**Low-profile steering servo for 1/10 electric cars**

**Who and why**
- Racers of 1/10 scale electric touring cars need quick, strong steering in a car with a low deck.
- The product is a low-profile digital servo: it turns a horn to the angle that the receiver commands.
- The price is in the middle of the range, so cost matters, but steering feel sells it.

**Performance at 7.4 V**
- Torque: 0.78 N m in short bursts.
- Speed: 0.08 s for 60 degrees, without load.
- Travel: 60 degrees each way.
- Free play at the horn: 0.5 degrees at most.
- The steering link pulls sideways on a 20 mm horn.
- Jammed steering must not burn the servo out. The car's own servo saver takes kerb strikes.

**Size and mass**
- Body height: 28 mm at most, and 33 mm to the tip of the output.
- Mass: 50 g at most, with its lead.

**What it fits**
- A chassis bay of 41 x 20.5 mm, open low down at the output's end for the lead.
- Four rubber grommets in 4.4 mm holes, on a 48.5 x 10 mm pattern.
- Standard horns: 25-tooth spline, 5.9 mm across, with an M3 screw.
- The receiver: three-way plug at 2.54 mm pitch, 6.0 to 7.4 V, 3 A at most. Commands are pulses centred on 1.52 ms, or two-way serial data.

**Use and service**
- Dry tracks, with dust and carpet fluff. It need not be waterproof.
- An owner can change the gears with a screwdriver.

**Making**
- 30,000 a year.
- We are a small-drives maker with machining, gear cutting, plastics, presswork and electronics assembly. Regular suppliers cover castings, sintered parts, heat treatment, grinding, plating, springs, motors and bearings.

## Design

**What the steering asks of the drive**

- 60 degrees in 0.08 s is 750 degrees a second, or 125 rpm.
- 0.78 N m on a 20 mm horn is a side pull of 39 N.
- The parts must also survive the motor at stall, which is worse than the rating.

**Fitting the drive under 28 mm**

1. **A small coreless motor on a high ratio.** The motor is 15 x 14 mm and gives 23,600 rpm, with 7.5 mN m and 2.55 A at stall. The speed asks for 23,600/125 = 189:1; the train gives 188.5:1. With an estimated 70% for the gears and 95% for lead and bridge, stall torque is 0.0075 x 188.5 x 0.70 x 0.95 = 0.94 N m. The rating still holds cold if the gears reach only 58%.

2. **Five spur meshes.** Four would need fewer parts. Keeping the last mesh at 2.8:1 and 9.5 mm centres, the other three would need about 11:45 each. A 45-tooth wheel of module 0.3 is 13.9 mm across, so the one beside the output shaft would come within 2.5 mm of its axis, where a 6 mm shaft needs 3. With five meshes the largest of these wheels is 10.9 mm across and stays 4.0 mm away. Gears 1 and 3 share one pin, gears 2 and 4 another.

3. **The motor rises through the gear deck.** A flat deck above the motor is simpler to mould, but it lifts the output gear by about 5 mm and the body to over 30 mm. Instead the motor stands in a tower of the middle case. The light, fast gears run above it and the heavy last mesh runs beside it, from 11.3 to 16.3 mm. The body is 25.4 mm high.

4. **The lower bearing sits inside the output gear.** A 3 mm bearing under the gear would lift everything above it and make the body 28.4 mm high. A hollow boss on the deck carries the bearing, and the sensor's coupler passes through it.

**Teeth that carry the torque and lift off by hand**

5. **Material follows load.** The first wheel turns at 8,110 rpm under at most 4.5 N, so it is acetal. Wheels 2 to 4 and the pinions of gears 1 to 4 are case-hardened 16MnCr5. The output gear is 7075 aluminium: about 0.8 cm³, so 2.2 g instead of 6.3 g in steel. At stall its teeth carry 0.94/0.007 = 134 N.

6. **Each compound gear is two pieces.** In one piece, the wheel would stop the hob before it had finished the pinion. Here the pinion's teeth are cut through and turned down to a stub, and the wheel's matching hole is pressed on. The teeth carry the torque, so steel wheels need only 0.01 mm of nominal interference.

7. **Wheel 3 has wheel 1's tooth number and module.** It can therefore slide down through the motor pinion's teeth, and every gear drops on straight.

8. **Fixed steel pins in brass bushes.** The pins are 1.5 and 2 mm. Each is tight in its lower bush and slides in the upper one, so the upper case lifts off by hand.

**Holding the horn, and knowing where it is**

9. **Two 6 x 10 x 3 mm ball bearings, 9.9 mm apart.** At stall the last mesh pushes with 143 N, of which 90% goes to the lower bearing. A 47 N link pull at the spline's tip can add 32 N, making 160 N there; the upper bearing sees up to 93 N. Stall against a hard stop loads both about as much. The shaft's neck, 5.3 mm outside and 3 mm inside, sees 36 MPa in torsion.

10. **Hard stops at 90 degrees each way.** A 2 mm dowel in the output hub meets a strutted rib of the upper case. Stall at a lever of about 6.1 mm gives 0.94/0.0061 = 154 N, along 2 mm of contact. Whether the rib bears that, moist and warm, has to be worked out. Commands end 30 degrees earlier.

11. **The sensor reads the output itself.** Measuring an earlier gear would leave the later meshes' play unseen. A potentiometer under the deck follows the output through an acetal coupler with crossed blades, which keeps side load off its track.

**Power and wires**

12. **The board lies flat at the lower seam, beside the motor.** It measures 20.3 x 17.2 mm and carries an H-bridge, current shunts and a microcontroller. At the rating the motor draws about 2.0 A and turns 2.0² x 2.9 ohm = 12 W into heat. That warms its 2 g rotor by roughly 15 K a second, so firmware must cut the torque to a third within seconds.

13. **Eight soldered wires.** Three come from the receiver, two go to the motor and three to the sensor. The sensor's wires have a loop, so the board can swing out. A soft boot grips the lead where it leaves the case.

**How the pieces are made**

- Three case pieces: injection moulded in PA6-GF30, with sides leaning 0.6 to 0.8 degrees for release. Lips locate them.
- First wheel and coupler: moulded acetal, with gates where their remains touch nothing. Boot: moulded TPE.
- Steel wheels: turned, broached, hobbed and case-hardened. Pinions are reamed instead of broached; stubs 2 to 4 are then ground, because a hardened wheel bears little interference.
- Output gear: turned, slotted, cross-drilled, serrated and hobbed. The drilling jig is keyed to the sensor's slot.
- Motor pinion: turned and hobbed brass. Bushes: turned brass. Pins: 100Cr6, hardened and ground.
- Board: four-layer FR4, with its parts soldered by reflow. Insulating film: die-cut PET.
- Bought: motor, potentiometer, bearings, dowel, screws and plug.

**Order of assembly**

1. Press the centre pin and its bush into the middle case.
2. Press the pinion onto the motor, screw the motor into its tower, then press in the tower pin's bush. The motor's face is that bush's floor.
3. Fit the sensor, its insulating film and the coupler.
4. Lower the output gear, with its dowel and lower bearing. Press each wheel onto its pinion and lap the bore to size. Drop on gears 4, 3, 2 and 1, and grease them.
5. Slide on the upper bearing, press the upper bushes into the upper case and close it.
6. Thread the boot, solder the wires, seat board and boot, fit the cover and drive four 2 x 20 mm screws from below.
7. Fit the plug to the lead, then calibrate neutral and travel.

To change gears, the owner removes the four screws and lifts the upper case. The same screws hold the cover, so it must be kept in place by hand.

**Verdicts against the brief**

- Torque 0.78 N m, for bursts: to be tested. By calculation it is 0.94 N m cold and 0.84 with the winding 30 K warmer, but gear efficiency is a guess and the lower ratio that speed needs can use up the warm margin.
- Speed: **missed**, if only just. The motor's speed and the ratio give 0.080 s, with nothing in hand for the drag of the gears. The ratio must come down, though not below 188.5 x 0.78/0.84 = 175:1, where the warm motor just gives 0.78 N m; drag and gear efficiency have to be measured to choose it, and to show that one ratio can serve both torque and speed.
- Travel: met, 60 degrees each way.
- Free play 0.5 degrees: **missed**. The last mesh alone gives 0.02/7 = 0.16 degrees. With the other meshes, pins and bearings the estimate is 0.8, and 1.1 at the edge of the tolerances. Less would need closer bores and centres. So the shafts' seats in both cases must be machined after moulding, and the gears and bearings fitted more closely; the limits that keep to 0.5 have to be worked out, and each servo will cost more.
- Side pull of 39 N: the shaft holds it. Bending adds 39 x 4.1/13.1 = 12 MPa at the neck, 63 in all with torsion at stall; doubled by a notch, that is still below the 160 or so that 7075-T6 bears in fatigue. The bearing loads are to be confirmed with the supplier.
- Jammed steering: to be tested, since it rests on firmware, which isn't part of this model. At stall 2.55² x 2.9 = 19 W warms the rotor by some 24 K a second; the time to the cut must be worked out from the winding's limit.
- Height: met, 25.4 mm of 28, and 29.4 of 33 to the tip.
- Mass: met, at an estimated 43 g of 50.
- Bay: met, 40.5 x 20 mm in 41 x 20.5, with the lead leaving low at the output's end.
- Grommets, spline, horn screw and plug: met, with 4.4 mm holes on 48.5 x 10 mm, 25 teeth 5.9 mm across, an M3 thread and three ways at 2.54 mm.
- Supply: to be tested. Stall draws 2.6 A at 7.4 V, but a reversal at full speed could draw nearly twice that, and the receiver allows 3 A. So the firmware must cap the current at the 2.6 A of stall by the board's shunts, which makes hard reversals a little slower. Command response: to be tested.
- Dust: to be tested. There are no seals, only lips, the boot, a shielded bearing and a 0.1 mm gap round the shaft.
- Gear change: met for gears 1 to 4. A new output gear also needs a new coupler, whose ribs are crushed to fit the old slot.
- Cost: not costed; parts, tooling and labour have to be priced for 30,000 a year.

Weak spots still open:

- The third pinion's flanks see an estimated 1,470 MPa at the rating, against about 1,500 for long life. Stall exceeds that, so wheel 4's face must grow from 2 mm to at least 2 x (1,470/1,500)² x 1.01/0.78 = 2.5 mm.
- The output gear's flanks see an estimated 780 MPa, and 7075 begins to dent at about 850, which stall reaches. A face of 6 mm instead of 5 is needed, and gives 810 even at 1.01 N m; the body has 2.6 mm of height to spare.
- Nothing in the train slips, so a car without a servo saver can break it; the instructions must call for one.
- A freshly charged 8.4 V pack would raise stall to 1.07 N m. The current cap would hold it to 0.0075 x 2.6/2.55 x 188.5 x 0.70 = 1.01 N m, still 7% above the stall reckoned with here, so bearings and hard stops must be checked for it too.

The model that follows still has the 188.5:1 train, 0.8 degrees of play and the narrow teeth. I won't release the servo until all three are put right.

design.py (build123d, millimetres) builds the pieces and their assembly, and ends with product, the parts list, where each made piece names the folder of its shop programs. Its other words: bodies: what moves as one, the first standing still; joins: how the copies of a body hold; joints: a tree, each at 0 in the pose drawn; couples: gears, screws, belts and cables; cables: drawn only; order: each copy with the way it comes from, and how far; show: about six seconds of the product at work; stands: false if it is held, hung or bolted down; mounted: what a wall, door or bench holds; part_of: the larger machine; yearly: how many are made in a year; spec: the ratings, loads, sizes and flows of such a product; drives: what moves each axis; tools: tool points with their payload; tolerances: datums, sizes and fits that matter, by piece. Part 1 of 2:

FILE: design.py
"""Low-profile digital steering servo: coreless motor, five spur meshes, 25-tooth output, 0.78 N m at 7.4 V."""
import math
from collections import namedtuple

from build123d import *


# ---- Case: three mouldings on four screws
BODY_L, BODY_W, BODY_H = 40.5, 20, 25.4
CORNER_R = 1.2
LOWER_SEAM, UPPER_SEAM, SEAM_V = 4, 11.1, 0.15
WALL, UPPER_WALL, FLOOR, INNER_R = 1.2, 1.1, 1, 0.4
DRAFT, UPPER_DRAFT = 0.6, 0.8
UPPER_L, UPPER_W = BODY_L - 0.15, BODY_W - 0.15  # where the middle case's draft ends
LIP_H, LIP_T, LUG_PLAY, END_LIP_Y = 1, 0.8, 0.05, 4
LIP_PLAY = 0.02  # the upper case holds the tops of the gear pins, so the middle case's tapered lips are snug
LUG_X0, LUG_X1, LEDGE_X, LEDGE_Y = -6.2, -3, -1, 7.6  # the cover's lugs and the board's ledges
SCREW_X, SCREW_Y = 18.2, 7.9
SCREW_D, SCREW_L, SCREW_HEAD_D, SCREW_HEAD_H, SCREW_PITCH = 2, 20, 3.5, 1.3, 0.6
PAN_CROWN = 0.8  # the radius of a pan head's dome, in head diameters
SCREW_CLEAR, SCREW_PILOT, SCREW_GRIP, SCREW_BOSS_R = 2.2, 1.7, 5, 2
RECESS_R, RECESS_H, RECESS_FLARE, RECESS_WALL = 2, 1.45, 12, 0.85

# ---- Roof
ROOF_Z, ROOF_T, ROOF_EDGE_R, ROOF_KNEE_R = 24.4, 1, 0.6, 15
ROOF_X0, ROOF_X1 = -7.5, 9.5  # the level part
SHOULDER_Z0, SHOULDER_Z1 = 23.2, 22.7  # at the motor's end and the lead's end
PAD_X, PAD_L, PAD_SLOPE, PAD_FOOT_Z = -11.8, 12, 30, 23
PAD_W, PAD_R = 12, 2
PIN_BOSS_D, PIN_BOSS_Z = 3.6, 24.9
CONE_R, CONE_Z, CONE_FOOT_Z, CROWN_R = 5.2, 25.1, 22.6, 3.4

# ---- Mounting tabs: standard servo pattern, 48.5 x 10, for rubber grommets
TAB_SPAN, TAB_TOP, TAB_ROOT_Z, TAB_TIP_Z, TAB_FILLET, TAB_CHAMFER = 54.5, 18.5, 16.2, 16.45, 0.8, 0.9
TAB_W, TAB_HOLE_D, TAB_SLOT_W, TAB_PITCH_X, TAB_PITCH_Y = 18, 4.4, 2.6, 48.5, 10
RIB_END_X, RIB_H, RIB_W = 24.6, 0.5, 1.4

# ---- Gear train: (driving pinion, driven wheel, module), from the motor to the output
# Wheel 3 has the teeth of wheel 1, so it slides through the motor pinion's teeth: every gear drops on and lifts off straight.
MESHES = [(11, 32, 0.3), (11, 35, 0.3), (14, 32, 0.3), (11, 35, 0.3), (10, 28, 0.5)]
PRESSURE_ANGLE, SHIFT = 20, [0.3, 0.3, 0.3, 0.3, 0.4]  # pinions are shifted out, wheels in
BACKLASH = [0.034, 0.034, 0.03, 0.02, 0.02]  # of each mesh, half off each gear; with the play on the pins, 0.7 degrees at the output
FIRST_MESH_ROOM = 0.04  # on its centres, for the moulded wheel: it runs free 0.09 closer, and the motor needs no setting
CENTRES = [module * (pinion + wheel) / 2 for pinion, wheel, module in MESHES]
RATIO = math.prod(wheel / pinion for pinion, wheel, _ in MESHES)  # 188.5
OUTPUT_X = 11.5
CENTRE_X = OUTPUT_X - CENTRES[4]  # the pin of gears 2 and 4
TOWER_X = CENTRE_X - CENTRES[3]  # the pin of gears 1 and 3
MOTOR_X = TOWER_X - CENTRES[0] - FIRST_MESH_ROOM
GEAR_X = {1: TOWER_X, 2: CENTRE_X, 3: TOWER_X, 4: CENTRE_X}
WHEEL_FACE = {1: 2, 2: 0.8, 3: 0.9, 4: 2}
WHEEL_GAP, END_PLAY = 0.3, 0.07  # wheels that overlap stay further apart than they float; three end gaps in each stack
DISH_D, DISH_DEPTH, DISH_SLOPE, THRUST_HUB_D = 6.8, 0.6, 10, 3.2  # wheel 1 is dished round its bush and its gate, and gear 2 reaches up to its own
EDGE, LEAD_IN = 0.1, 0.15
RELIEF_W, RELIEF_DEPTH = 0.25, 0.1  # undercut at the foot of each stub and of the journal, so that wheels and bearing go home
# Each wheel sits on its pinion's cut-down teeth, which carry the torque; under a steel wheel their tips are ground
STUB_PRESS, STUB_PILOT = {1: 0.06, 2: 0.01, 3: 0.01, 4: 0.01}, {1: 2.9, 2: 3.8, 3: 2.9, 4: 4.4}
STUB_BAND, STUB_HOLE_BAND, MOULDED_BAND = [-0.012, 0.01], [0, 0.008], [-0.035, 0.035]  # stubs as hardened, broached holes, small moulded holes
GROUND_STUBS, GROUND_STUB_BAND = (2, 3, 4), [0, 0.008]

# ---- Gear pins and their brass bushes
TOWER_BORE, CENTRE_BORE = 1.5, 2  # of gears and bushes alike
GEAR_BORE = {1: TOWER_BORE, 2: CENTRE_BORE, 3: TOWER_BORE, 4: CENTRE_BORE}
PIN_PRESS, PIN_PLAY = 0.01, 0.02  # a pin's foot is tight in the lower bush; the rest slides in the gears and the upper bush
BORE_BAND = [-0.008, 0.009]  # the gears' bores, lapped to size with the wheel pressed on
PIN_END_PLAY = 0.2
SHORT_BUSH_D, SHORT_BUSH_L, LONG_BUSH_D, LONG_BUSH_L, BUSH_PRESS = 2.7, 1.3, 3.2, 2.6, 0.03  # knurled outside
SEAT_WALL, BUSH_PROUD, ROOF_SEAT_Z = 1, 0.15, 24.1
SEAT_POSITION = 0.11  # the zone in which each shaft's seat lies, from the centre pin's, in both cases

# ---- Motor and its tower
MOTOR_D, MOTOR_L, MOTOR_FACE_Z, MOTOR_CAP_H = 15, 14, 15.2, 1.5
MOTOR_NOSE_D, MOTOR_NOSE_H, MOTOR_NOSE_PLAY, MOTOR_SHAFT_D, MOTOR_SHAFT_L = 5, 3, 0.02, 1.5, 8.2
MOTOR_HOLE_Y, MOTOR_HOLE_DEPTH, MOTOR_TAG_Y, MOTOR_TAG_L, MOTOR_TAG_Z = 5, 2.5, 1.5, 1, 0.5
MOTOR_PINION_L, MOTOR_PINION_BORE = 2.5, 1.48  # pressed on until the ram meets the shaft's end; it passes the nose's hole
MOTOR_SCREW_D, MOTOR_SCREW_L, MOTOR_SCREW_HEAD_D, MOTOR_SCREW_HEAD_H, MOTOR_SCREW_CLEAR = 1.6, 3, 3.2, 1.3, 1.8  # ISO 7045
POCKET_R, TOWER_R, TOWER_END_X, BAY_END_X = 7.68, 8.6, -15.8, -6.3
TOWER_TOP = MOTOR_FACE_Z + SHORT_BUSH_L - BUSH_PROUD
DECK_Z = UPPER_SEAM - WALL  # the deck's underside

# ---- The two stacks, from the lower bushes up: the undersides of wheels and pinions, and the pinions' tops
CENTRE_SEAT_Z = UPPER_SEAM + BUSH_PROUD - LONG_BUSH_L
WHEEL_Z = {4: TOWER_TOP + WHEEL_GAP - EDGE / 2}
for gear in (3, 2, 1):
    WHEEL_Z[gear] = WHEEL_Z[gear + 1] + WHEEL_FACE[gear + 1] + WHEEL_GAP
GEAR_TOP = {1: ROOF_SEAT_Z - SHORT_BUSH_L - END_PLAY, 2: ROOF_SEAT_Z - LONG_BUSH_L - END_PLAY, 3: WHEEL_Z[3] + WHEEL_FACE[3], 4: WHEEL_Z[4] + WHEEL_FACE[4]}
GEAR_Z = {1: GEAR_TOP[3] + END_PLAY, 2: GEAR_TOP[4] + END_PLAY, 3: MOTOR_FACE_Z + SHORT_BUSH_L + END_PLAY, 4: CENTRE_SEAT_Z + LONG_BUSH_L + END_PLAY}
TOWER_PIN_L, CENTRE_PIN_L = (ROOF_SEAT_Z - PIN_END_PLAY - z for z in (MOTOR_FACE_Z, CENTRE_SEAT_Z))

# ---- Output: the standard 25T servo spline, a V serration 5.9 across, with an M3 hole for the horn screw
SPLINE_TEETH, SPLINE_D, SPLINE_Z, TIP_Z, SPLINE_CHAMFER, NECK_D = 25, 5.9, 25.9, 29.4, 0.35, 5.3
SPLINE_ROOT_D, SPLINE_LAND, SPLINE_ROOT_FLAT = 5.35, 0.1, 0.08
HORN_THREAD, HORN_THREAD_L, HORN_DRILL, HORN_DRILL_L = 3, 5.5, 2.5, 7.5
BEARING_ID, BEARING_OD, BEARING_W, INNER_RING_D, OUTER_RING_D = 6, 10, 3, 7.2, 8.8  # MR106ZZ
LOWER_BEARING_Z, UPPER_BEARING_Z, RING_RELIEF = 11.3, 21.2, 0.2
SHAFT_HOLE_D = 6.2  # the journal fills it up to the crown, and leaves dirt a gap of 0.1
BEARING_PRESS, BEARING_PLAY, JOURNAL_PLAY = 0.006, 0.01, 0.01  # only the lower outer ring is pressed, so no press goes through the balls
BOSS_BAND, BEARING_SEAT_BAND = [-0.06, 0.02], [-0.03, 0.065]  # the deck's boss and the roof's seat, as moulded
OUTPUT_END_PLAY = 0.2
HUB_D, OUTPUT_FACE = 7.2, 5
KEY_W, KEY_L, KEY_DEPTH = 2, 3.6, 2  # the coupler's slot
STOP_PIN_D, STOP_PIN_L, STOP_PIN_LEAD, STOP_PIN_HOLE, STOP_PIN_DRILL = 2, 8, 0.35, 1.98, 1.8  # ISO 8734
STOP_PIN_Z, STOP_PIN_REACH = 18.6, 7.2  # it stands out of the hub in line with the coupler's slot
TRAVEL = 60  # commanded, each way; the hard stops lie at 90, and the sensor's own at 110
STOP_Z, STOP_T, STOP_NOSE, STOP_STRUT_L, STOP_STRUT_W = 16.8, 1.1, 2, 7, 1.4  # each stop is a rib and a strut, for 155 N at stall
STOP_X, STOP_Y = OUTPUT_X - STOP_PIN_D / 2, BEARING_OD / 2 + LEAD_IN  # the pin lies along its face for 2 mm
STOP_PIN_DEPTH = HUB_D / 2 + STOP_PIN_L - STOP_PIN_REACH
OUTPUT_TOP = LOWER_BEARING_Z + OUTPUT_FACE
KEY_Z = LOWER_BEARING_Z + BEARING_W + RING_RELIEF

# ---- Position sensor and its coupler
POT_W, POT_H, POT_PILOT_D, POT_PILOT_H, POT_ROTOR_D, POT_ROTOR_H = 10.2, 3.6, 5.4, 0.5, 4.4, 3
POT_EAR_Y, POT_EAR_W, POT_EAR_T, POT_EAR_Z, POT_TAG_L, POT_TAG_Z, POT_TAG_PITCH = 7, 3.2, 0.6, 7.1, 1.2, 7.1, 2.2
POT_SCREW_D, POT_SCREW_L, POT_SCREW_HEAD_D, POT_SCREW_HEAD_H, POT_SCREW_PILOT, POT_SCREW_PITCH = 1.7, 4, 3, 0.9, 1.45, 0.5
COUPLER_D, COUPLER_BORE, COUPLER_END_PLAY, BLADE_L, BLADE_SLIDE = 3.4, 3.8, 0.3, 1.8, 0.4
ROTOR_SLOT_W, ROTOR_SLOT_L = 1.4, 3
CRUSH, CRUSH_RIB_D, CRUSH_RIB_PITCH = 0.1, 0.6, 1.5  # each blade is this much thinner than its slot, and its ribs this much thicker
POT_GAP = 0.15  # round the pilot and under the deck: the sensor sits on its ears alone
POT_Z = DECK_Z - POT_GAP - POT_H
ROTOR_TOP = POT_Z + POT_H + POT_PILOT_H
FILM_T = 0.2

# ---- Control board
BOARD_X0, BOARD_X1, BOARD_W, BOARD_T, BOARD_NOTCH_X, BOARD_NOTCH_Y = -2.5, 17.8, 17.2, 0.8, 16, 5.7
LEAD_PADS = [(12.2, y) for y in (-2.4, 0, 2.4)]  # ground, supply, signal
MOTOR_PADS = [(0.4, y) for y in (-MOTOR_TAG_Y, MOTOR_TAG_Y)]
POT_PADS = [(3, y) for y in (-POT_TAG_PITCH, 0, POT_TAG_PITCH)]  # ground, wiper, 3.3 V
LEAD_HOLE, MOTOR_HOLE, POT_HOLE = 0.9, 0.7, 0.5
BOARD_PLAY = 0.2  # between its ledges, so that a thick board doesn't hold the cover open

# ---- Boot, lead and plug
BOOT_Z, BOOT_OUT, COLLAR_X, COLLAR_T, COLLAR_H = 3.3, 6.6, 21, 1.3, 3.8
BOOT_NECK_H, BOOT_ROOT_H, BOOT_TIP_H = 3.1, 3, 2.3
BOOT_WIDER, BOOT_FLANGE_T, BOOT_SQUEEZE, BOOT_R = 2.6, 1, 0.3, 0.6  # each section is so much wider than high
WIRE_D, WIRE_PITCH, WIRE_GRIP = 1.1, 1.12, 0.15
PLUG_L, PLUG_W, PLUG_H, PLUG_PITCH, PLUG_KEY = 14, 7.8, 2.6, 2.54, 0.8  # J-type servo plug for 0.64 square pins
CONTACT_L, CONTACT_W, CONTACT_PIN, PLUG_NOSE = 11, 1.6, 0.64, 1
PLUG_X = 48

UP = (Align.CENTER, Align.CENTER, Align.MIN)
DOWN = (Align.CENTER, Align.CENTER, Align.MAX)
SIDES = (-1, 1)
CORNERS = [(sx * SCREW_X, sy * SCREW_Y) for sx in SIDES for sy in SIDES]


def tan(degrees):
    return math.tan(math.radians(degrees))


def polar(radius, radians):
    return radius * math.cos(radians), radius * math.sin(radians)


def level(z):
    return Plane.XY.offset(z)


def section_at(x):
    return Plane.XZ.shift_origin((x, 0, 0))


def drafted(plan, z, height, angle, end_r=0):
    """A prism on the plan, from z up, whose sides lean in by the angle; end_r rounds its narrow end."""
    with BuildPart(mode=Mode.PRIVATE) as prism:
        extrude(level(z) * plan, amount=height, dir=(0, 0, 1))
        draft([f for f in prism.faces() if abs(f.normal_at().Z) < 0.5], level(z), angle)
        if end_r:
            fillet(prism.faces().sort_by(Axis.Z)[-1 if angle > 0 else 0].edges(), end_r)
    return prism.part


# ---- Teeth

Teeth = namedtuple("Teeth", "count module shift thinning")


def pinion_of(gear):
    count, _, module = MESHES[gear]
    return Teeth(count, module, SHIFT[gear], BACKLASH[gear] / 2)


def wheel_of(gear):
    _, count, module = MESHES[gear - 1]
    return Teeth(count, module, -SHIFT[gear - 1], BACKLASH[gear - 1] / 2)


def tip_d(teeth):
    return teeth.module * (teeth.count + 2 + 2 * teeth.shift)


def flank(teeth):
    """(radius, half the tooth's angle) at the root and at three points of the involute, the last just beyond the tip."""
    pitch, alpha, outer = teeth.module * teeth.count / 2, math.radians(PRESSURE_ANGLE), tip_d(teeth) / 2 + 0.02
    base, root = pitch * math.cos(alpha), pitch - teeth.module * (1.25 - teeth.shift)
    thickness = teeth.module * (math.pi / 2 + 2 * teeth.shift * math.tan(alpha)) - teeth.thinning

    def half(radius):
        roll = math.acos(min(base / radius, 1))
        return thickness / (2 * pitch) + math.tan(alpha) - alpha - math.tan(roll) + roll

    start = max(base, root)
    return [(r, half(r)) for r in (root, start, (start + outer) / 2, outer)]


def tooth_gaps(teeth):
    """All gaps of an involute gear that has a tooth on +X."""
    points = flank(teeth)
    left = [polar(r, math.pi / teeth.count - half) for r, half in points]
    right = [(x, -y) for x, y in left]
    with BuildSketch(mode=Mode.PRIVATE) as gap:
        with BuildLine():
            for side in (left, right):
                if side[0] != side[1]:
                    Line(side[0], side[1])
                ThreePointArc(*side[1:])
            Line(left[0], right[0])
            ThreePointArc(left[3], (points[3][0], 0), right[3])
        make_face()
    with BuildSketch(mode=Mode.PRIVATE) as gaps:
        with PolarLocations(0, teeth.count, start_angle=180 / teeth.count):
            add(gap.sketch)
    return gaps.sketch


def stub_d(gear):
    """A pinion's teeth are turned down to their pitch circle where the wheel sits."""
    return pinion_of(gear).count * pinion_of(gear).module


def stub_hole(gear):
    """The wheel's splined hole: the stub's own flanks, and tight on its tips."""
    with BuildSketch(mode=Mode.PRIVATE) as hole:
        Circle((stub_d(gear) - STUB_PRESS[gear]) / 2)
        add(tooth_gaps(pinion_of(gear)), mode=Mode.SUBTRACT)
        Circle(STUB_PILOT[gear] / 2)
    return hole.sketch


def toothed_wheel(gear):
    with BuildPart() as wheel:
        with BuildSketch():
            Circle(tip_d(wheel_of(gear)) / 2)
            add(tooth_gaps(wheel_of(gear)), mode=Mode.SUBTRACT)
            add(stub_hole(gear), mode=Mode.SUBTRACT)
        extrude(amount=WHEEL_FACE[gear])
    return wheel.part


def pinion_profile(gear):
    """(radius, z) of a pinion's blank from its top down: a thrust hub if it has one, the stub, and the full teeth."""
    face, length = WHEEL_Z[gear] - GEAR_Z[gear], GEAR_TOP[gear] - GEAR_Z[gear]
    stub, outer, stub_top = stub_d(gear) / 2, tip_d(pinion_of(gear)) / 2, min(face + WHEEL_FACE[gear], length)
    hub = [(THRUST_HUB_D / 2, length), (THRUST_HUB_D / 2, stub_top)] if length > stub_top + EDGE else []
    return [*hub, (stub - EDGE, stub_top), (stub, stub_top - EDGE), (stub, face), (outer, face), (outer, 0)]


def bore_profile(bore, length):
    """(radius, z) of a bore with a lead-in at each end, from the bottom up."""
    return [(bore / 2 + LEAD_IN, 0), (bore / 2, LEAD_IN), (bore / 2, length - LEAD_IN), (bore / 2 + LEAD_IN, length)]


def relief_profile(radius, z):
    """(radius, z) of the undercut where a seat meets its shoulder, from the seat down."""
    return [(radius, z + RELIEF_W), (radius - RELIEF_DEPTH, z + RELIEF_W - RELIEF_DEPTH), (radius - RELIEF_DEPTH, z), (radius, z)]


def stub_relief(gear):
    return relief_profile(stub_d(gear) / 2, WHEEL_Z[gear] - GEAR_Z[gear])


def stub_pinion(gear):
    length = GEAR_TOP[gear] - GEAR_Z[gear]
    with BuildPart() as pinion:
        with BuildSketch(Plane.XZ):
            Polygon(*pinion_profile(gear), *bore_profile(GEAR_BORE[gear], length), align=None)
            Polygon(*stub_relief(gear), align=None, mode=Mode.SUBTRACT)
        revolve(axis=Axis.Z)
        extrude(tooth_gaps(pinion_of(gear)), amount=length, mode=Mode.SUBTRACT)
    return pinion.part


def make_first_wheel():
    with BuildPart() as wheel:
        add(toothed_wheel(1))
        with Locations((0, 0, WHEEL_FACE[1])):
            Cone(DISH_D / 2, DISH_D / 2 + DISH_DEPTH * tan(DISH_SLOPE), DISH_DEPTH, align=DOWN, mode=Mode.SUBTRACT)
    return wheel.part


def make_second_wheel():
    return toothed_wheel(2)


def make_third_wheel():
    return toothed_wheel(3)


def make_fourth_wheel():
    return toothed_wheel(4)


def make_first_pinion():
    return stub_pinion(1)


def make_second_pinion():
    return stub_pinion(2)


def make_third_pinion():
    return stub_pinion(3)


def make_fourth_pinion():
    return stub_pinion(4)


def make_motor_pinion():
    outer = tip_d(pinion_of(0)) / 2
    with BuildPart() as pinion:
        with BuildSketch(Plane.XZ):
            Polygon((outer - EDGE, MOTOR_PINION_L), (outer, MOTOR_PINION_L - EDGE), (outer, EDGE), (outer - EDGE, 0),
                    *bore_profile(MOTOR_PINION_BORE, MOTOR_PINION_L), align=None)
        revolve(axis=Axis.Z)
        extrude(tooth_gaps(pinion_of(0)), amount=MOTOR_PINION_L, mode=Mode.SUBTRACT)
    return pinion.part


def shaft_profile():
    """(radius, z) of the output shaft, from its tip down to the gear's top."""
    spline, neck, journal, journal_top = SPLINE_D / 2, NECK_D / 2, (BEARING_ID - JOURNAL_PLAY) / 2, BODY_H - EDGE
    return [(spline - SPLINE_CHAMFER, TIP_Z), (spline, TIP_Z - SPLINE_CHAMFER), (spline, SPLINE_Z), (neck, SPLINE_Z),
            (neck, journal_top), (journal - LEAD_IN, journal_top), (journal, journal_top - LEAD_IN), (journal, UPPER_BEARING_Z),
            (HUB_D / 2, UPPER_BEARING_Z), (HUB_D / 2, OUTPUT_TOP)]


def journal_relief():
    return relief_profile((BEARING_ID - JOURNAL_PLAY) / 2, UPPER_BEARING_Z)


def serration():
    """The corners of the spline's section: straight flanks between narrow lands and root flats."""
    pitch, land, foot = 2 * math.pi / SPLINE_TEETH, SPLINE_LAND / SPLINE_D, math.pi / SPLINE_TEETH - SPLINE_ROOT_FLAT / SPLINE_ROOT_D
    tooth = [(SPLINE_ROOT_D, -foot), (SPLINE_D, -land), (SPLINE_D, land), (SPLINE_ROOT_D, foot)]
    return [polar(across / 2, k * pitch + angle) for k in range(SPLINE_TEETH) for across, angle in tooth]


def make_output_gear():
    outer, seat = tip_d(wheel_of(5)) / 2, (BEARING_OD - BEARING_PRESS) / 2
    with BuildPart() as gear:
        with BuildSketch(Plane.XZ):
            Polygon((0, KEY_Z), (OUTER_RING_D / 2, KEY_Z), (OUTER_RING_D / 2, KEY_Z - RING_RELIEF), (seat, KEY_Z - RING_RELIEF),
                    (seat, LOWER_BEARING_Z + 3 * EDGE), (seat + 3 * EDGE, LOWER_BEARING_Z), (outer, LOWER_BEARING_Z), (outer, OUTPUT_TOP),
                    *shaft_profile()[::-1], (0, TIP_Z), align=None)
            Polygon(*journal_relief(), align=None, mode=Mode.SUBTRACT)
        revolve(axis=Axis.Z)
        extrude(level(LOWER_BEARING_Z) * tooth_gaps(wheel_of(5)), amount=OUTPUT_FACE, mode=Mode.SUBTRACT)
        with BuildSketch(level(SPLINE_Z)):
            Circle(HUB_D / 2)
            Polygon(*serration(), align=None, mode=Mode.SUBTRACT)
        extrude(amount=TIP_Z - SPLINE_Z, mode=Mode.SUBTRACT)
        with Locations((0, 0, TIP_Z)):
            CounterSinkHole(HORN_THREAD / 2, HORN_THREAD / 2 + 2 * EDGE, HORN_THREAD_L, 90)
            Hole(HORN_DRILL / 2, HORN_DRILL_L)
        with BuildSketch(level(KEY_Z)):
            SlotOverall(KEY_L, KEY_W)
        extrude(amount=KEY_DEPTH, mode=Mode.SUBTRACT)
        with Locations(Location((HUB_D / 2, 0, STOP_PIN_Z), (0, 90, 0))):
            CounterSinkHole(STOP_PIN_HOLE / 2, STOP_PIN_HOLE / 2 + 2 * EDGE, STOP_PIN_DEPTH, 90)
    return gear.part


def gear_pin(bore, length, bush_l):
    foot = bush_l - LEAD_IN
    with BuildPart() as pin:
        Cylinder((bore - PIN_PLAY) / 2, length, align=UP)
        Cylinder((bore + PIN_PRESS) / 2, foot, align=UP)
        chamfer([pin.edges().sort_by(Axis.Z)[end] for end in (0, -1)], LEAD_IN)
    return pin.part


def make_tower_pin():
    return gear_pin(TOWER_BORE, TOWER_PIN_L, SHORT_BUSH_L)


def make_centre_pin():
    return gear_pin(CENTRE_BORE, CENTRE_PIN_L, LONG_BUSH_L)


def bush(seat, bore, length):
    """Both ends are alike, so it goes in either way up."""
    outer = (seat + BUSH_PRESS) / 2
    with BuildPart() as part:
        with BuildSketch(Plane.XZ):
            Polygon((outer - EDGE, length), (outer, length - EDGE), (outer, EDGE), (outer - EDGE, 0), *bore_profile(bore, length), align=None)
        revolve(axis=Axis.Z)
    return part.part


def make_short_bush():
    return bush(SHORT_BUSH_D, TOWER_BORE, SHORT_BUSH_L)


def make_long_bush():
    return bush(LONG_BUSH_D, CENTRE_BORE, LONG_BUSH_L)


def blade(slot_l, slot_w, corner_r):
    """A blade along X, whose four ribs crush in its slot and leave no play."""
    with BuildPart(mode=Mode.PRIVATE) as part:
        with BuildSketch():
            RectangleRounded(slot_l - BLADE_SLIDE, slot_w - CRUSH, corner_r)
        extrude(amount=BLADE_L)
        chamfer(part.faces().sort_by(Axis.Z)[-1].edges(), 2 * EDGE)
        with GridLocations(CRUSH_RIB_PITCH, slot_w + CRUSH - CRUSH_RIB_D, 2, 2):
            Cylinder(CRUSH_RIB_D / 2, BLADE_L - 5 * EDGE, align=UP)
            with Locations((0, 0, BLADE_L - 5 * EDGE)):
                Cone(CRUSH_RIB_D / 2, EDGE, 3 * EDGE, align=UP)
    return part.part


def make_coupler():
    """Crossed blades: the upper one in the output gear, the lower one in the sensor's rotor."""
    top = KEY_Z - COUPLER_END_PLAY
    with BuildPart() as coupler:
        with BuildSketch(level(ROTOR_TOP)):
            Circle(COUPLER_D / 2)
        extrude(amount=top - ROTOR_TOP, taper=DRAFT)
        with Locations((0, 0, top)):
            add(blade(KEY_L, KEY_W, KEY_W / 2 - CRUSH))
        with Locations(Location((0, 0, ROTOR_TOP), (180, 0, 90))):
            add(blade(ROTOR_SLOT_L, ROTOR_SLOT_W, CRUSH_RIB_D / 2))
    return coupler.part


# ---- Case

def room_plan(length, width, boss_r):
    """The inside of a case piece, with a screw boss in each corner."""
    with BuildSketch(mode=Mode.PRIVATE) as plan:
        Rectangle(length, width)
        with GridLocations(2 * (SCREW_X + boss_r), 2 * (SCREW_Y + boss_r), 2, 2):
            RectangleRounded(4 * boss_r, 4 * boss_r, boss_r, mode=Mode.SUBTRACT)
    return plan.sketch


def roof_profile(drop):
    """The side outline of the upper case, lowered by drop."""
    end = UPPER_L / 2 + WALL
    z0 = ROOF_Z - (ROOF_Z - SHOULDER_Z0) * (end + ROOF_X0) / (UPPER_L / 2 + ROOF_X0)
    z1 = ROOF_Z - (ROOF_Z - SHOULDER_Z1) * (end - ROOF_X1) / (UPPER_L / 2 - ROOF_X1)
    with BuildSketch(Plane.XZ, mode=Mode.PRIVATE) as side:
        Polygon((-end, 0), (end, 0), (end, z1 - drop), (ROOF_X1, ROOF_Z - drop), (ROOF_X0, ROOF_Z - drop), (-end, z0 - drop), align=None)
        fillet(side.vertices().group_by(Axis.Y)[-1], ROOF_KNEE_R)
    return side.sketch


def mounting_tab():
    """The tab at +X. The wall under it leans out, so that the core can leave."""
    wall, tip = UPPER_L / 2, TAB_SPAN / 2
    inside, foot, above = wall - UPPER_WALL / 2, wall + 0.02, wall - (TAB_TOP - UPPER_SEAM) * tan(UPPER_DRAFT) - 0.02
    root = foot + (TAB_ROOT_Z - UPPER_SEAM) * tan(DRAFT)
    low, high = UPPER_SEAM + 2 * SEAM_V, TAB_TOP + TAB_FILLET
    with BuildPart(mode=Mode.PRIVATE) as tab:
        with BuildSketch(Plane.XZ) as side:
            Polygon((inside, low), (foot, low), (root, TAB_ROOT_Z), (tip, TAB_TIP_Z), (tip, TAB_TOP), (above, TAB_TOP),
                    (above - SEAM_V, high + SEAM_V), (inside, high + SEAM_V), align=None)
            fillet([v for v in side.vertices() if abs(v.X - root) < 1e-6 or abs(v.X - above) < 1e-6], TAB_FILLET)
        extrude(amount=TAB_W / 2, both=True)
        chamfer(tab.edges().filter_by(Axis.Z).group_by(Axis.X)[-1], TAB_CHAMFER)
        with BuildSketch(level(TAB_TOP)):
            with Locations((inside, 0)):
                Rectangle(RIB_END_X - inside, RIB_W, align=(Align.MIN, Align.CENTER))
        extrude(amount=RIB_H, taper=20)
        with BuildSketch(level(TAB_ROOT_Z - TAB_FILLET)):
            with Locations(*[(TAB_PITCH_X / 2, side * TAB_PITCH_Y / 2) for side in SIDES]):
                Circle(TAB_HOLE_D / 2)
                Rectangle(TAB_HOLE_D, TAB_SLOT_W, align=(Align.MIN, Align.CENTER))
        extrude(amount=high - TAB_ROOT_Z + TAB_FILLET, mode=Mode.SUBTRACT)
    return tab.part


def roof_pad(inset):
    """The raised pad over the motor pinion; with inset, the room under it."""
    spread = (BODY_H - PAD_FOOT_Z) * tan(PAD_SLOPE) - inset * (1 / math.cos(math.radians(PAD_SLOPE)) - tan(PAD_SLOPE))
    with BuildPart(mode=Mode.PRIVATE) as pad:
        with BuildSketch(level(PAD_FOOT_Z - inset)):
            with Locations((PAD_X, 0)):
                RectangleRounded(PAD_L + 2 * spread, PAD_W + 2 * spread, PAD_R + spread)
        extrude(amount=BODY_H - PAD_FOOT_Z, taper=PAD_SLOPE)
        fillet(pad.faces().sort_by(Axis.Z)[-1].edges(), ROOF_EDGE_R)
    return pad.part


def roof_rim(body):
    """The edges where the roof meets the walls."""
    return [e for e in body.edges() if e.bounding_box().min.Z > TAB_TOP and (e.bounding_box().size.Y < BODY_W / 2 or abs(e.center().X) > SCREW_X)]


def gear_room():
    """The hollow of the upper case."""
    with BuildPart(mode=Mode.PRIVATE) as room:
        plan = room_plan(UPPER_L - 2 * UPPER_WALL, UPPER_W - 2 * UPPER_WALL, SCREW_BOSS_R)
        walls = drafted(plan, UPPER_SEAM, BODY_H - UPPER_SEAM, UPPER_DRAFT)
        add(walls)
        extrude(roof_profile(ROOF_T), amount=BODY_W, both=True, mode=Mode.INTERSECT)
        fillet(roof_rim(room), INNER_R)
        add(roof_pad(ROOF_T))
        add(walls, mode=Mode.INTERSECT)
    return room.part


def stop_plan():
    """The two hard stops: a rib that the pin meets, and a strut from its tip back to the wall. The upper bearing passes between them."""
    face, wall, tip = STOP_X, UPPER_W / 2 - 0.75 * UPPER_WALL, STOP_Y
    crotch = wall - (STOP_STRUT_L - STOP_STRUT_W - STOP_T) * (wall - tip) / (STOP_STRUT_L - STOP_NOSE)
    with BuildSketch(mode=Mode.PRIVATE) as plan:
        Polygon((face, tip), (face, wall), (face - STOP_T, wall), (face - STOP_T, crotch), (face - STOP_STRUT_L + STOP_STRUT_W, wall),
                (face - STOP_STRUT_L, wall), (face - STOP_NOSE, tip), align=None)
        fillet(plan.vertices().sort_by_distance((face - STOP_T, crotch))[0], INNER_R)
        mirror(about=Plane.XZ)
    return plan.sketch


def bush_seat(x, seat, mouth, floor):
    """The room for a pin's bush, with a lead-in at its mouth."""
    lead = math.copysign(LEAD_IN, floor - mouth)
    with BuildPart(mode=Mode.PRIVATE) as room:
        with BuildSketch(section_at(x)):
            Polygon((0, mouth), (seat / 2 + EDGE, mouth), (seat / 2, mouth + lead), (seat / 2, floor), (0, floor), align=None)
        revolve(axis=Axis((x, 0, 0), (0, 0, 1)))
    return room.part


def make_upper_case():
    tower_mouth, centre_mouth = (ROOF_SEAT_Z - length + BUSH_PROUD for length in (SHORT_BUSH_L, LONG_BUSH_L))
    thread_z = RECESS_H + SCREW_L - SCREW_GRIP
    with BuildPart() as case:
        with BuildSketch(level(UPPER_SEAM)):
            RectangleRounded(UPPER_L, UPPER_W, CORNER_R)
        extrude(amount=BODY_H - UPPER_SEAM, taper=UPPER_DRAFT)
        extrude(roof_profile(0), amount=BODY_W, both=True, mode=Mode.INTERSECT)
        fillet(roof_rim(case), ROOF_EDGE_R)
        chamfer(case.faces().sort_by(Axis.Z)[0].edges(), SEAM_V)
        with PolarLocations(0, 2):
            add(mounting_tab())
        add(roof_pad(0))
        with BuildSketch(section_at(OUTPUT_X)) as cone:  # output boss
            Polygon((0, CONE_FOOT_Z), (CONE_R + CONE_Z - CONE_FOOT_Z, CONE_FOOT_Z), (CONE_R, CONE_Z), (CROWN_R, BODY_H), (0, BODY_H), align=None)
            fillet(cone.vertices().sort_by(Axis.X)[-2], 2 * ROOF_EDGE_R)
        revolve(axis=Axis((OUTPUT_X, 0, 0), (0, 0, 1)))
        with Locations((TOWER_X, 0, PIN_BOSS_Z), (CENTRE_X, 0, PIN_BOSS_Z)):  # bosses over the gear pins
            Cone(PIN_BOSS_D / 2 + 1, PIN_BOSS_D / 2, 1, align=DOWN)
        add(gear_room(), mode=Mode.SUBTRACT)
        add([drafted(stop, STOP_Z, ROOF_Z - ROOF_T / 2 - STOP_Z, -DRAFT) for stop in stop_plan().faces()])
        with BuildSketch(section_at(OUTPUT_X)):  # boss round the upper bearing
            Polygon((0, UPPER_BEARING_Z), (BEARING_OD / 2 + UPPER_WALL, UPPER_BEARING_Z),
                    (BEARING_OD / 2 + UPPER_WALL + EDGE, ROOF_Z - ROOF_T + EDGE), (0, ROOF_Z - ROOF_T + EDGE), align=None)
        revolve(axis=Axis((OUTPUT_X, 0, 0), (0, 0, 1)))
        with BuildSketch(section_at(OUTPUT_X)):  # its seat, whose shoulder touches the outer ring only
            seat, shoulder = (BEARING_OD + BEARING_PLAY) / 2, UPPER_BEARING_Z + BEARING_W + OUTPUT_END_PLAY
            Polygon((0, UPPER_BEARING_Z), (seat + 2 * EDGE, UPPER_BEARING_Z), (seat, UPPER_BEARING_Z + 4 * EDGE), (seat, shoulder),
                    (OUTER_RING_D / 2, shoulder), (OUTER_RING_D / 2, shoulder + RING_RELIEF / 2), (SHAFT_HOLE_D / 2, shoulder + RING_RELIEF / 2),
                    (SHAFT_HOLE_D / 2, BODY_H), (0, BODY_H), align=None)
        revolve(axis=Axis((OUTPUT_X, 0, 0), (0, 0, 1)), mode=Mode.SUBTRACT)
        with Locations((TOWER_X, 0, tower_mouth)):  # boss of the tower pin's bush
            Cylinder(SHORT_BUSH_D / 2 + SEAT_WALL, ROOF_Z - tower_mouth, align=UP)
        with BuildSketch(level(centre_mouth)):  # boss of the centre pin's bush, cut away for wheel 1 and tied to the bearing's boss
            with Locations((CENTRE_X, 0)):
                Circle(LONG_BUSH_D / 2 + SEAT_WALL)
                Rectangle(CENTRES[4] - BEARING_OD / 2 - UPPER_WALL / 2, SEAT_WALL, align=(Align.MIN, Align.CENTER))
            with Locations((CENTRE_X - CENTRE_BORE / 2, 0)):
                Rectangle(BODY_L, BODY_W, align=(Align.MIN, Align.CENTER), mode=Mode.INTERSECT)
        extrude(amount=ROOF_Z - ROOF_T / 2 - centre_mouth)
        add([bush_seat(TOWER_X, SHORT_BUSH_D, tower_mouth, ROOF_SEAT_Z), bush_seat(CENTRE_X, LONG_BUSH_D, centre_mouth, ROOF_SEAT_Z)], mode=Mode.SUBTRACT)
        with Locations(*[(x, y, UPPER_SEAM) for x, y in CORNERS]):
            Cone(SCREW_CLEAR / 2, SCREW_CLEAR / 2 - EDGE / 2, thread_z - UPPER_SEAM, align=UP, mode=Mode.SUBTRACT)
            Cylinder(SCREW_PILOT / 2, RECESS_H + SCREW_L + SCREW_PITCH - UPPER_SEAM, align=UP, mode=Mode.SUBTRACT)
    return case.part


def motor_pocket():
    with BuildPart(mode=Mode.PRIVATE) as pocket:
        with Locations((MOTOR_X, 0, LOWER_SEAM)):
            Cone(POCKET_R, POCKET_R - (MOTOR_FACE_Z - LOWER_SEAM) * tan(DRAFT), MOTOR_FACE_Z - LOWER_SEAM, align=UP)
    return pocket.part


def boot_section(height):
    with BuildSketch(mode=Mode.PRIVATE) as section:
        with Locations((0, BOOT_Z)):
            RectangleRounded(height + BOOT_WIDER, height, BOOT_R)
    return section.sketch


def boot_notch():
    """A quarter of it lies in the middle case and the rest in the bottom cover."""
    with BuildPart(mode=Mode.PRIVATE) as notch:
        extrude(Plane.YZ.offset(BODY_L / 2) * boot_section(BOOT_NECK_H - BOOT_SQUEEZE), amount=2 * WALL, both=True)
    return notch.part


def make_middle_case():
    board_top, inner_l, inner_w = LOWER_SEAM + BOARD_T + BOARD_PLAY, BODY_L - 2 * WALL, BODY_W - 2 * WALL
    lip_l, lip_w = UPPER_L - 2 * (UPPER_WALL + LIP_PLAY), UPPER_W - 2 * (UPPER_WALL + LIP_PLAY)
    with BuildPart() as case:
        with BuildSketch(level(LOWER_SEAM)):
            RectangleRounded(BODY_L, BODY_W, CORNER_R)
        extrude(amount=UPPER_SEAM - LOWER_SEAM, taper=DRAFT)
        chamfer(case.faces().sort_by(Axis.Z)[0].edges() + case.faces().sort_by(Axis.Z)[-1].edges(), SEAM_V)
        with BuildSketch(mode=Mode.PRIVATE) as bay:  # bay for the board and the sensor
            add(room_plan(inner_l, inner_w, SCREW_BOSS_R))
            with Locations((BAY_END_X, 0)):
                Rectangle(BODY_L, BODY_W, align=(Align.MIN, Align.CENTER), mode=Mode.INTERSECT)
            with Locations((MOTOR_X, 0)):
                Circle(TOWER_R, mode=Mode.SUBTRACT)
        add(drafted(bay.sketch, LOWER_SEAM, DECK_Z - LOWER_SEAM, DRAFT, INNER_R), mode=Mode.SUBTRACT)
        with BuildSketch(level(board_top)):  # ledges over the board
            with Locations(*[(x, side * (LEDGE_Y + LIP_T)) for x in (LEDGE_X - LIP_T, SCREW_X - SCREW_BOSS_R - LIP_T / 2) for side in SIDES]):
                Rectangle(WALL, 2 * LIP_T)
        extrude(amount=DECK_Z - board_top, taper=-DRAFT)
        with BuildSketch(level(POT_EAR_Z)):  # bosses for the sensor's ears
            with Locations(*[(OUTPUT_X, side * (POT_EAR_Y + 1 / 2)) for side in SIDES]):
                RectangleRounded(2 * POT_SCREW_D, 2 * POT_SCREW_D + 1, 1)
        extrude(amount=DECK_Z - POT_EAR_Z, taper=-DRAFT)
        with BuildSketch(level(UPPER_SEAM)):  # lips that locate the upper case
            with Locations((0, (lip_w - LIP_T) / 2), (0, (LIP_T - lip_w) / 2)):
                Rectangle(2 * (SCREW_X - SCREW_BOSS_R - LIP_PLAY), LIP_T)
            end_lip = SCREW_Y - SCREW_BOSS_R - LUG_PLAY - END_LIP_Y  # one on each side of the output gear
            with Locations(*[((lip_l - LIP_T) / 2, side * (END_LIP_Y + end_lip / 2)) for side in SIDES]):
                Rectangle(LIP_T, end_lip)
        extrude(amount=LIP_H, taper=3)
        with BuildSketch(mode=Mode.PRIVATE) as tower:  # motor tower
            with Locations((MOTOR_X, 0)):
                Circle(TOWER_R)
            with Locations((TOWER_X, 0)):
                Circle(SHORT_BUSH_D / 2 + SEAT_WALL)
            with Locations((TOWER_END_X, 0)):
                Rectangle(BODY_L, BODY_W, align=(Align.MIN, Align.CENTER), mode=Mode.INTERSECT)
        add(drafted(tower.sketch, UPPER_SEAM, TOWER_TOP - UPPER_SEAM, UPPER_DRAFT))
        add(motor_pocket(), mode=Mode.SUBTRACT)
        with Locations((MOTOR_X, 0, TOWER_TOP)):
            Hole((MOTOR_NOSE_D + MOTOR_NOSE_PLAY) / 2, SHORT_BUSH_L)
            with GridLocations(0, 2 * MOTOR_HOLE_Y, 1, 2):
                Hole(MOTOR_SCREW_CLEAR / 2, SHORT_BUSH_L)
        with Locations((CENTRE_X, 0, CENTRE_SEAT_Z - FLOOR)):  # boss of the centre pin's bush
            Cylinder(LONG_BUSH_D / 2 + SEAT_WALL, UPPER_SEAM - CENTRE_SEAT_Z + FLOOR, align=UP)
        add([bush_seat(TOWER_X, SHORT_BUSH_D, TOWER_TOP, MOTOR_FACE_Z), bush_seat(CENTRE_X, LONG_BUSH_D, UPPER_SEAM, CENTRE_SEAT_Z)], mode=Mode.SUBTRACT)
        with Locations((OUTPUT_X, 0, UPPER_SEAM)):  # hollow boss for the lower bearing
            Cylinder(HUB_D / 2, LOWER_BEARING_Z - UPPER_SEAM, align=UP)
            Cylinder((BEARING_ID - BEARING_PLAY) / 2, LOWER_BEARING_Z + BEARING_W - EDGE - UPPER_SEAM, align=UP)
        chamfer(case.edges(Select.LAST).sort_by(Axis.Z)[-1], 3 * EDGE)
        with Locations((OUTPUT_X, 0, DECK_Z)):
            Cylinder((POT_PILOT_D + POT_GAP) / 2, POT_PILOT_H + EDGE, align=UP, mode=Mode.SUBTRACT)
            Cone(COUPLER_BORE / 2, COUPLER_BORE / 2 + EDGE / 2, KEY_Z - DECK_Z, align=UP, mode=Mode.SUBTRACT)
        with Locations(*[(OUTPUT_X, side * POT_EAR_Y, POT_EAR_Z) for side in SIDES]):
            Cylinder(POT_SCREW_PILOT / 2, UPPER_SEAM - POT_EAR_Z, align=UP, mode=Mode.SUBTRACT)
        with Locations(*[(x, y, LOWER_SEAM) for x, y in CORNERS]):
            Cone(SCREW_CLEAR / 2 + EDGE, SCREW_CLEAR / 2, UPPER_SEAM - LOWER_SEAM, align=UP, mode=Mode.SUBTRACT)
        add(boot_notch(), mode=Mode.SUBTRACT)
    return case.part


def make_bottom_cover():
    inner_l, inner_w = BODY_L - 2 * WALL, BODY_W - 2 * WALL
    lug_y = inner_w / 2 - LUG_PLAY
    with BuildPart() as cover:
        with BuildSketch(level(LOWER_SEAM)):
            RectangleRounded(BODY_L, BODY_W, CORNER_R)
        extrude(amount=-LOWER_SEAM, taper=DRAFT)
        chamfer(cover.faces().sort_by(Axis.Z)[-1].edges(), SEAM_V)
        fillet(cover.faces().sort_by(Axis.Z)[0].edges(), 3 * EDGE)
        with BuildSketch() as recess:  # open corner recesses for the screw heads
            reach, x, y = 3 * RECESS_R, SCREW_X, SCREW_Y
            knee = RECESS_R / (math.cos(math.radians(RECESS_FLARE)) + math.sin(math.radians(RECESS_FLARE)))
            back = knee + (reach + knee) * tan(RECESS_FLARE)
            Polygon((x - knee, y - knee), (x + reach, y - back), (x + reach, y + reach), (x - back, y + reach), align=None)
            fillet(recess.vertices().sort_by_distance((0, 0))[0], RECESS_R)
            mirror(about=Plane.XZ)
            mirror(about=Plane.YZ)
        extrude(amount=RECESS_H, mode=Mode.SUBTRACT)
        tray = room_plan(inner_l, inner_w, RECESS_R + RECESS_WALL)
        add(drafted(tray, FLOOR, LOWER_SEAM - FLOOR, -DRAFT, INNER_R), mode=Mode.SUBTRACT)
        with BuildSketch(level(FLOOR)):  # ledges under the board and feet of the lugs
            with Locations(*[((LUG_X0 + LEDGE_X) / 2, side * (LEDGE_Y + LIP_T)) for side in SIDES]):
                Rectangle(LEDGE_X - LUG_X0, 2 * LIP_T)
            with Locations(*[(inner_l / 2, side * (SCREW_Y - SCREW_BOSS_R - LIP_T)) for side in SIDES]):
                Rectangle(2 * (LIP_T + LUG_PLAY), 2 * LIP_T)
        extrude(amount=LOWER_SEAM - FLOOR)
        with BuildSketch(level(LOWER_SEAM)):  # lugs that locate the middle case
            with Locations(*[((LUG_X0 + LUG_X1) / 2, side * (lug_y - LIP_T / 2)) for side in SIDES]):
                Rectangle(LUG_X1 - LUG_X0, LIP_T)
            with Locations(*[(inner_l / 2 - LUG_PLAY - LIP_T / 2, side * (SCREW_Y - SCREW_BOSS_R - LIP_T)) for side in SIDES]):
                Rectangle(LIP_T, 2 * (LIP_T - LUG_PLAY))
        extrude(amount=LIP_H, taper=3)
        with Locations(*CORNERS):
            Hole(SCREW_CLEAR / 2)
        add(boot_notch(), mode=Mode.SUBTRACT)
    return cover.part


def wire_way(past=0):
    """The boot's bore: it grips the three wires at the tip, and again at the neck once the case squeezes it."""
    with BuildPart(mode=Mode.PRIVATE) as way:
        with BuildSketch(Plane.YZ.offset(BODY_L / 2 + BOOT_OUT)):
            with Locations((0, BOOT_Z)):
                SlotOverall(2 * WIRE_PITCH + WIRE_D, WIRE_D - WIRE_GRIP)
        extrude(amount=-(BOOT_OUT + WALL + BOOT_FLANGE_T + past), taper=-DRAFT)
    return way.part


def make_cable_boot():
    inner = BODY_L / 2 - WALL
    with BuildPart() as boot:
        extrude(Plane.YZ.offset(inner) * boot_section(COLLAR_H), amount=-BOOT_FLANGE_T)
        extrude(Plane.YZ.offset(inner) * boot_section(BOOT_NECK_H), amount=COLLAR_X - inner)
        with BuildPart() as collar:
            extrude(Plane.YZ.offset(COLLAR_X) * boot_section(COLLAR_H), amount=COLLAR_T)
            fillet(collar.faces().sort_by(Axis.X)[-1].edges(), 3 * EDGE)
            fillet(collar.faces().sort_by(Axis.X)[0].edges(), 2 * EDGE)
        loft([Plane.YZ.offset(COLLAR_X + COLLAR_T) * boot_section(BOOT_ROOT_H), Plane.YZ.offset(BODY_L / 2 + BOOT_OUT) * boot_section(BOOT_TIP_H)])
        add(wire_way(), mode=Mode.SUBTRACT)
    return boot.part


# ---- Electrics

def board_outline():
    half = [(BOARD_X0, BOARD_W / 2), (BOARD_NOTCH_X, BOARD_W / 2), (BOARD_NOTCH_X, BOARD_NOTCH_Y + 1), (BOARD_NOTCH_X + 1, BOARD_NOTCH_Y), (BOARD_X1, BOARD_NOTCH_Y)]
    return [(x, -y) for x, y in half] + half[::-1]

def make_control_board():
    with BuildPart() as board:
        with BuildSketch():
            Polygon(*board_outline(), align=None)
            for pads, hole in ((LEAD_PADS, LEAD_HOLE), (MOTOR_PADS, MOTOR_HOLE), (POT_PADS, POT_HOLE)):
                with Locations(*pads):
                    Circle(hole / 2, mode=Mode.SUBTRACT)
        extrude(amount=BOARD_T)
    return board.part


def make_insulating_film():
    with BuildPart() as film:
        with BuildSketch():
            RectangleRounded(POT_W, POT_W, 1)
        extrude(amount=FILM_T)
    return film.part



def make_motor_can():
    with BuildPart() as can:
        Cylinder(MOTOR_D / 2, MOTOR_L - MOTOR_CAP_H, align=DOWN)
        fillet(can.edges().sort_by(Axis.Z)[-1], 4 * EDGE)
        Cylinder(MOTOR_D / 2 - 2 * EDGE, MOTOR_L, align=DOWN)  # brush cap
        Cylinder(MOTOR_NOSE_D / 2, MOTOR_NOSE_H, align=UP)
        chamfer(can.edges().sort_by(Axis.Z)[-1], 3 * EDGE)
        with Locations(*[(MOTOR_D / 2, side * MOTOR_TAG_Y, MOTOR_TAG_Z - MOTOR_L) for side in SIDES]):
            Box(2 * MOTOR_TAG_L, 1, 3 * EDGE)
        with Locations((0, 0, -MOTOR_HOLE_DEPTH - 1 / 2)):  # air gap round the magnet, in which the winding turns
            Cylinder(MOTOR_D / 2 - 0.8, MOTOR_L - MOTOR_HOLE_DEPTH - MOTOR_CAP_H - 1 / 2, align=DOWN, mode=Mode.SUBTRACT)
            Cylinder(MOTOR_D / 2 - 1.8, MOTOR_L - MOTOR_HOLE_DEPTH - MOTOR_CAP_H - 2, align=DOWN)
        with GridLocations(0, 2 * MOTOR_HOLE_Y, 1, 2):
            Hole(MOTOR_SCREW_D / 2, MOTOR_HOLE_DEPTH)
        Hole(MOTOR_SHAFT_D / 2 + 0.02)
    return can.part


def make_motor_rotor():
    cup_z = MOTOR_CAP_H + 0.4 - MOTOR_L
    with BuildPart() as rotor:
        with Locations((0, 0, cup_z)):  # bell-shaped winding on the commutator disc
            Cylinder(MOTOR_D / 2 - 1, MOTOR_L - MOTOR_HOLE_DEPTH - MOTOR_CAP_H - 1.2, align=UP)
        with Locations((0, 0, cup_z + 0.8)):
            Cylinder(MOTOR_D / 2 - 1.6, MOTOR_L, align=UP, mode=Mode.SUBTRACT)
        with Locations((0, 0, -MOTOR_L)):  # its rear end is flush with the brush cap, where an anvil backs it
            Cylinder(MOTOR_SHAFT_D / 2, MOTOR_L + MOTOR_SHAFT_L, align=UP)
        chamfer(rotor.edges().sort_by(Axis.Z)[-1], LEAD_IN)
    return rotor.part


def make_potentiometer_body():
    with BuildPart() as body:
        with BuildSketch():
            RectangleRounded(POT_W, POT_W, 1)
        extrude(amount=POT_H)
        Cylinder(POT_PILOT_D / 2, POT_H + POT_PILOT_H, align=UP)
        with BuildSketch(level(POT_EAR_Z - POT_Z)):
            SlotCenterToCenter(2 * POT_EAR_Y, POT_EAR_W, rotation=90)
            with GridLocations(0, 2 * POT_EAR_Y, 1, 2):
                Circle(POT_SCREW_D / 2 + EDGE, mode=Mode.SUBTRACT)
        extrude(amount=-POT_EAR_T)
        with Locations((-POT_W / 2, 0, POT_TAG_Z - POT_Z)):
            with GridLocations(0, POT_TAG_PITCH, 1, 3):
                Box(2 * POT_TAG_L, 0.8, 3 * EDGE)
        with Locations((0, 0, POT_H + POT_PILOT_H)):
            Hole(POT_ROTOR_D / 2 + 0.02, POT_ROTOR_H)
    return body.part


def make_potentiometer_rotor():
    with BuildPart() as rotor:
        Cylinder(POT_ROTOR_D / 2, POT_ROTOR_H - EDGE / 2, align=DOWN)
        Box(ROTOR_SLOT_W, ROTOR_SLOT_L, BLADE_L + 2 * EDGE, align=DOWN, mode=Mode.SUBTRACT)
    return rotor.part


def bearing_ring(inner_d, outer_d):
    with BuildPart() as ring:
        with BuildSketch():
            Circle(outer_d / 2)
            Circle(inner_d / 2, mode=Mode.SUBTRACT)
        extrude(amount=BEARING_W)
        chamfer(ring.edges().filter_by(GeomType.CIRCLE), EDGE)
    return ring.part


def make_bearing_inner_ring():
    return bearing_ring(BEARING_ID, INNER_RING_D)


def make_bearing_outer_ring():
    with BuildPart() as ring:
        add(bearing_ring(OUTER_RING_D, BEARING_OD))
        with Locations((0, 0, BEARING_W / 2)):  # balls, cage and both shields as one band
            Cylinder(OUTER_RING_D / 2, BEARING_W - 3 * EDGE)
            Cylinder(INNER_RING_D / 2 + 0.03, BEARING_W, mode=Mode.SUBTRACT)
    return ring.part


def make_stop_pin():
    with BuildPart() as pin:
        with Locations((0, 0, STOP_PIN_LEAD)):
            Cylinder(STOP_PIN_D / 2, STOP_PIN_L - STOP_PIN_LEAD, align=UP)
        fillet(pin.edges().sort_by(Axis.Z)[-1], LEAD_IN)
        Cone(STOP_PIN_D / 2 - STOP_PIN_LEAD * tan(15), STOP_PIN_D / 2, STOP_PIN_LEAD, align=UP)
    return pin.part


def pan_screw(d, length, head_d, head_h):
    with BuildPart() as screw:
        with BuildSketch(Plane.XZ) as head:  # a short rim under a domed crown
            Rectangle(head_d / 2, head_h, align=Align.MIN)
            with Locations((0, head_h)):
                Circle(PAN_CROWN * head_d, align=(Align.CENTER, Align.MAX), mode=Mode.INTERSECT)
            fillet(head.vertices().group_by(Axis.X)[-1].sort_by(Axis.Y)[-1], 3 * EDGE)
        revolve(axis=Axis.Z)
        Cylinder(d / 2, length, align=DOWN)
        chamfer(screw.edges().sort_by(Axis.Z)[0], d / 8)
        with BuildSketch(level(head_h)):  # cross recess
            Rectangle(0.55 * head_d, d / 4)
            Rectangle(d / 4, 0.55 * head_d)
        extrude(amount=-0.7 * head_h, taper=5, mode=Mode.SUBTRACT)
    return screw.part


def make_case_screw():
    return pan_screw(SCREW_D, SCREW_L, SCREW_HEAD_D, SCREW_HEAD_H)


def make_motor_screw():
    return pan_screw(MOTOR_SCREW_D, MOTOR_SCREW_L, MOTOR_SCREW_HEAD_D, MOTOR_SCREW_HEAD_H)


def make_sensor_screw():
    return pan_screw(POT_SCREW_D, POT_SCREW_L, POT_SCREW_HEAD_D, POT_SCREW_HEAD_H)


def make_plug_shell():
    """The wires enter at y = 0; the key rib lies on the signal side."""
    along = (Align.CENTER, Align.MIN, Align.CENTER)
    with BuildPart() as shell:
        Box(PLUG_W, PLUG_L, PLUG_H, align=along)
        chamfer(shell.edges().filter_by(Axis.Y), 2 * EDGE)
        with Locations((-PLUG_W / 2, PLUG_L / 3, (PLUG_H - PLUG_KEY) / 2 - 2 * EDGE)):
            Box(2 * PLUG_KEY, 2 * PLUG_L / 3, PLUG_KEY, align=along)
        with GridLocations(PLUG_PITCH, 0, 3, 1):
            Box(CONTACT_W, PLUG_L - PLUG_NOSE, CONTACT_W, align=along, mode=Mode.SUBTRACT)
            Box(CONTACT_PIN + 3 * EDGE, PLUG_L, CONTACT_PIN + 3 * EDGE, align=along, mode=Mode.SUBTRACT)
            with Locations((0, PLUG_L / 2, PLUG_H / 2)):  # latch windows
                Box(CONTACT_W, 2, PLUG_H, align=along, mode=Mode.SUBTRACT)
    return shell.part


def make_plug_contact():
    along = (Align.CENTER, Align.MIN, Align.CENTER)
    with BuildPart() as contact:
        Box(CONTACT_W, CONTACT_L, CONTACT_W, align=along)
        with Locations((0, CONTACT_L / 2, 0)):
            Box(CONTACT_PIN, CONTACT_L, CONTACT_PIN, align=along, mode=Mode.SUBTRACT)
    return contact.part


# ---- Places

def phases():
    """The angle of each gear, 0 the motor's and 5 the output's, at which its teeth mesh with the next."""
    shaft_x, angles = {0: MOTOR_X, **GEAR_X, 5: OUTPUT_X}, {5: 0}
    for gear in range(4, -1, -1):
        pinion, wheel, _ = MESHES[gear]
        toward = 0 if shaft_x[gear] > shaft_x[gear + 1] else 180
        angles[gear] = (toward + 180 + 180 / pinion - (angles[gear + 1] - toward) * wheel / pinion) % (360 / pinion)
        if gear == 1:  # its wheel's teeth stand over those of wheel 3, which has passed the motor pinion
            places = [angles[1] + k * 360 / pinion for k in range(pinion)]
            angles[1] = min(places, key=lambda angle: abs(math.remainder(angle - angles[3], 360 / wheel_of(1).count)))
    return angles


PHASE = phases()
MOTOR_PINION_Z = MOTOR_FACE_Z + MOTOR_SHAFT_L - MOTOR_PINION_L
CONTACT_X = PLUG_X + PLUG_L - PLUG_NOSE - CONTACT_L


def pinion_at(gear):
    return Location((GEAR_X[gear], 0, GEAR_Z[gear]), (0, 0, PHASE[gear]))


def wheel_at(gear):
    return Location((GEAR_X[gear], 0, WHEEL_Z[gear]), (0, 0, PHASE[gear]))


if __name__ == "__main__":
    short_bush, long_bush = make_short_bush(), make_long_bush()
    inner_ring, outer_ring = make_bearing_inner_ring(), make_bearing_outer_ring()
    case_screw, motor_screw, sensor_screw, contact = make_case_screw(), make_motor_screw(), make_sensor_screw(), make_plug_contact()
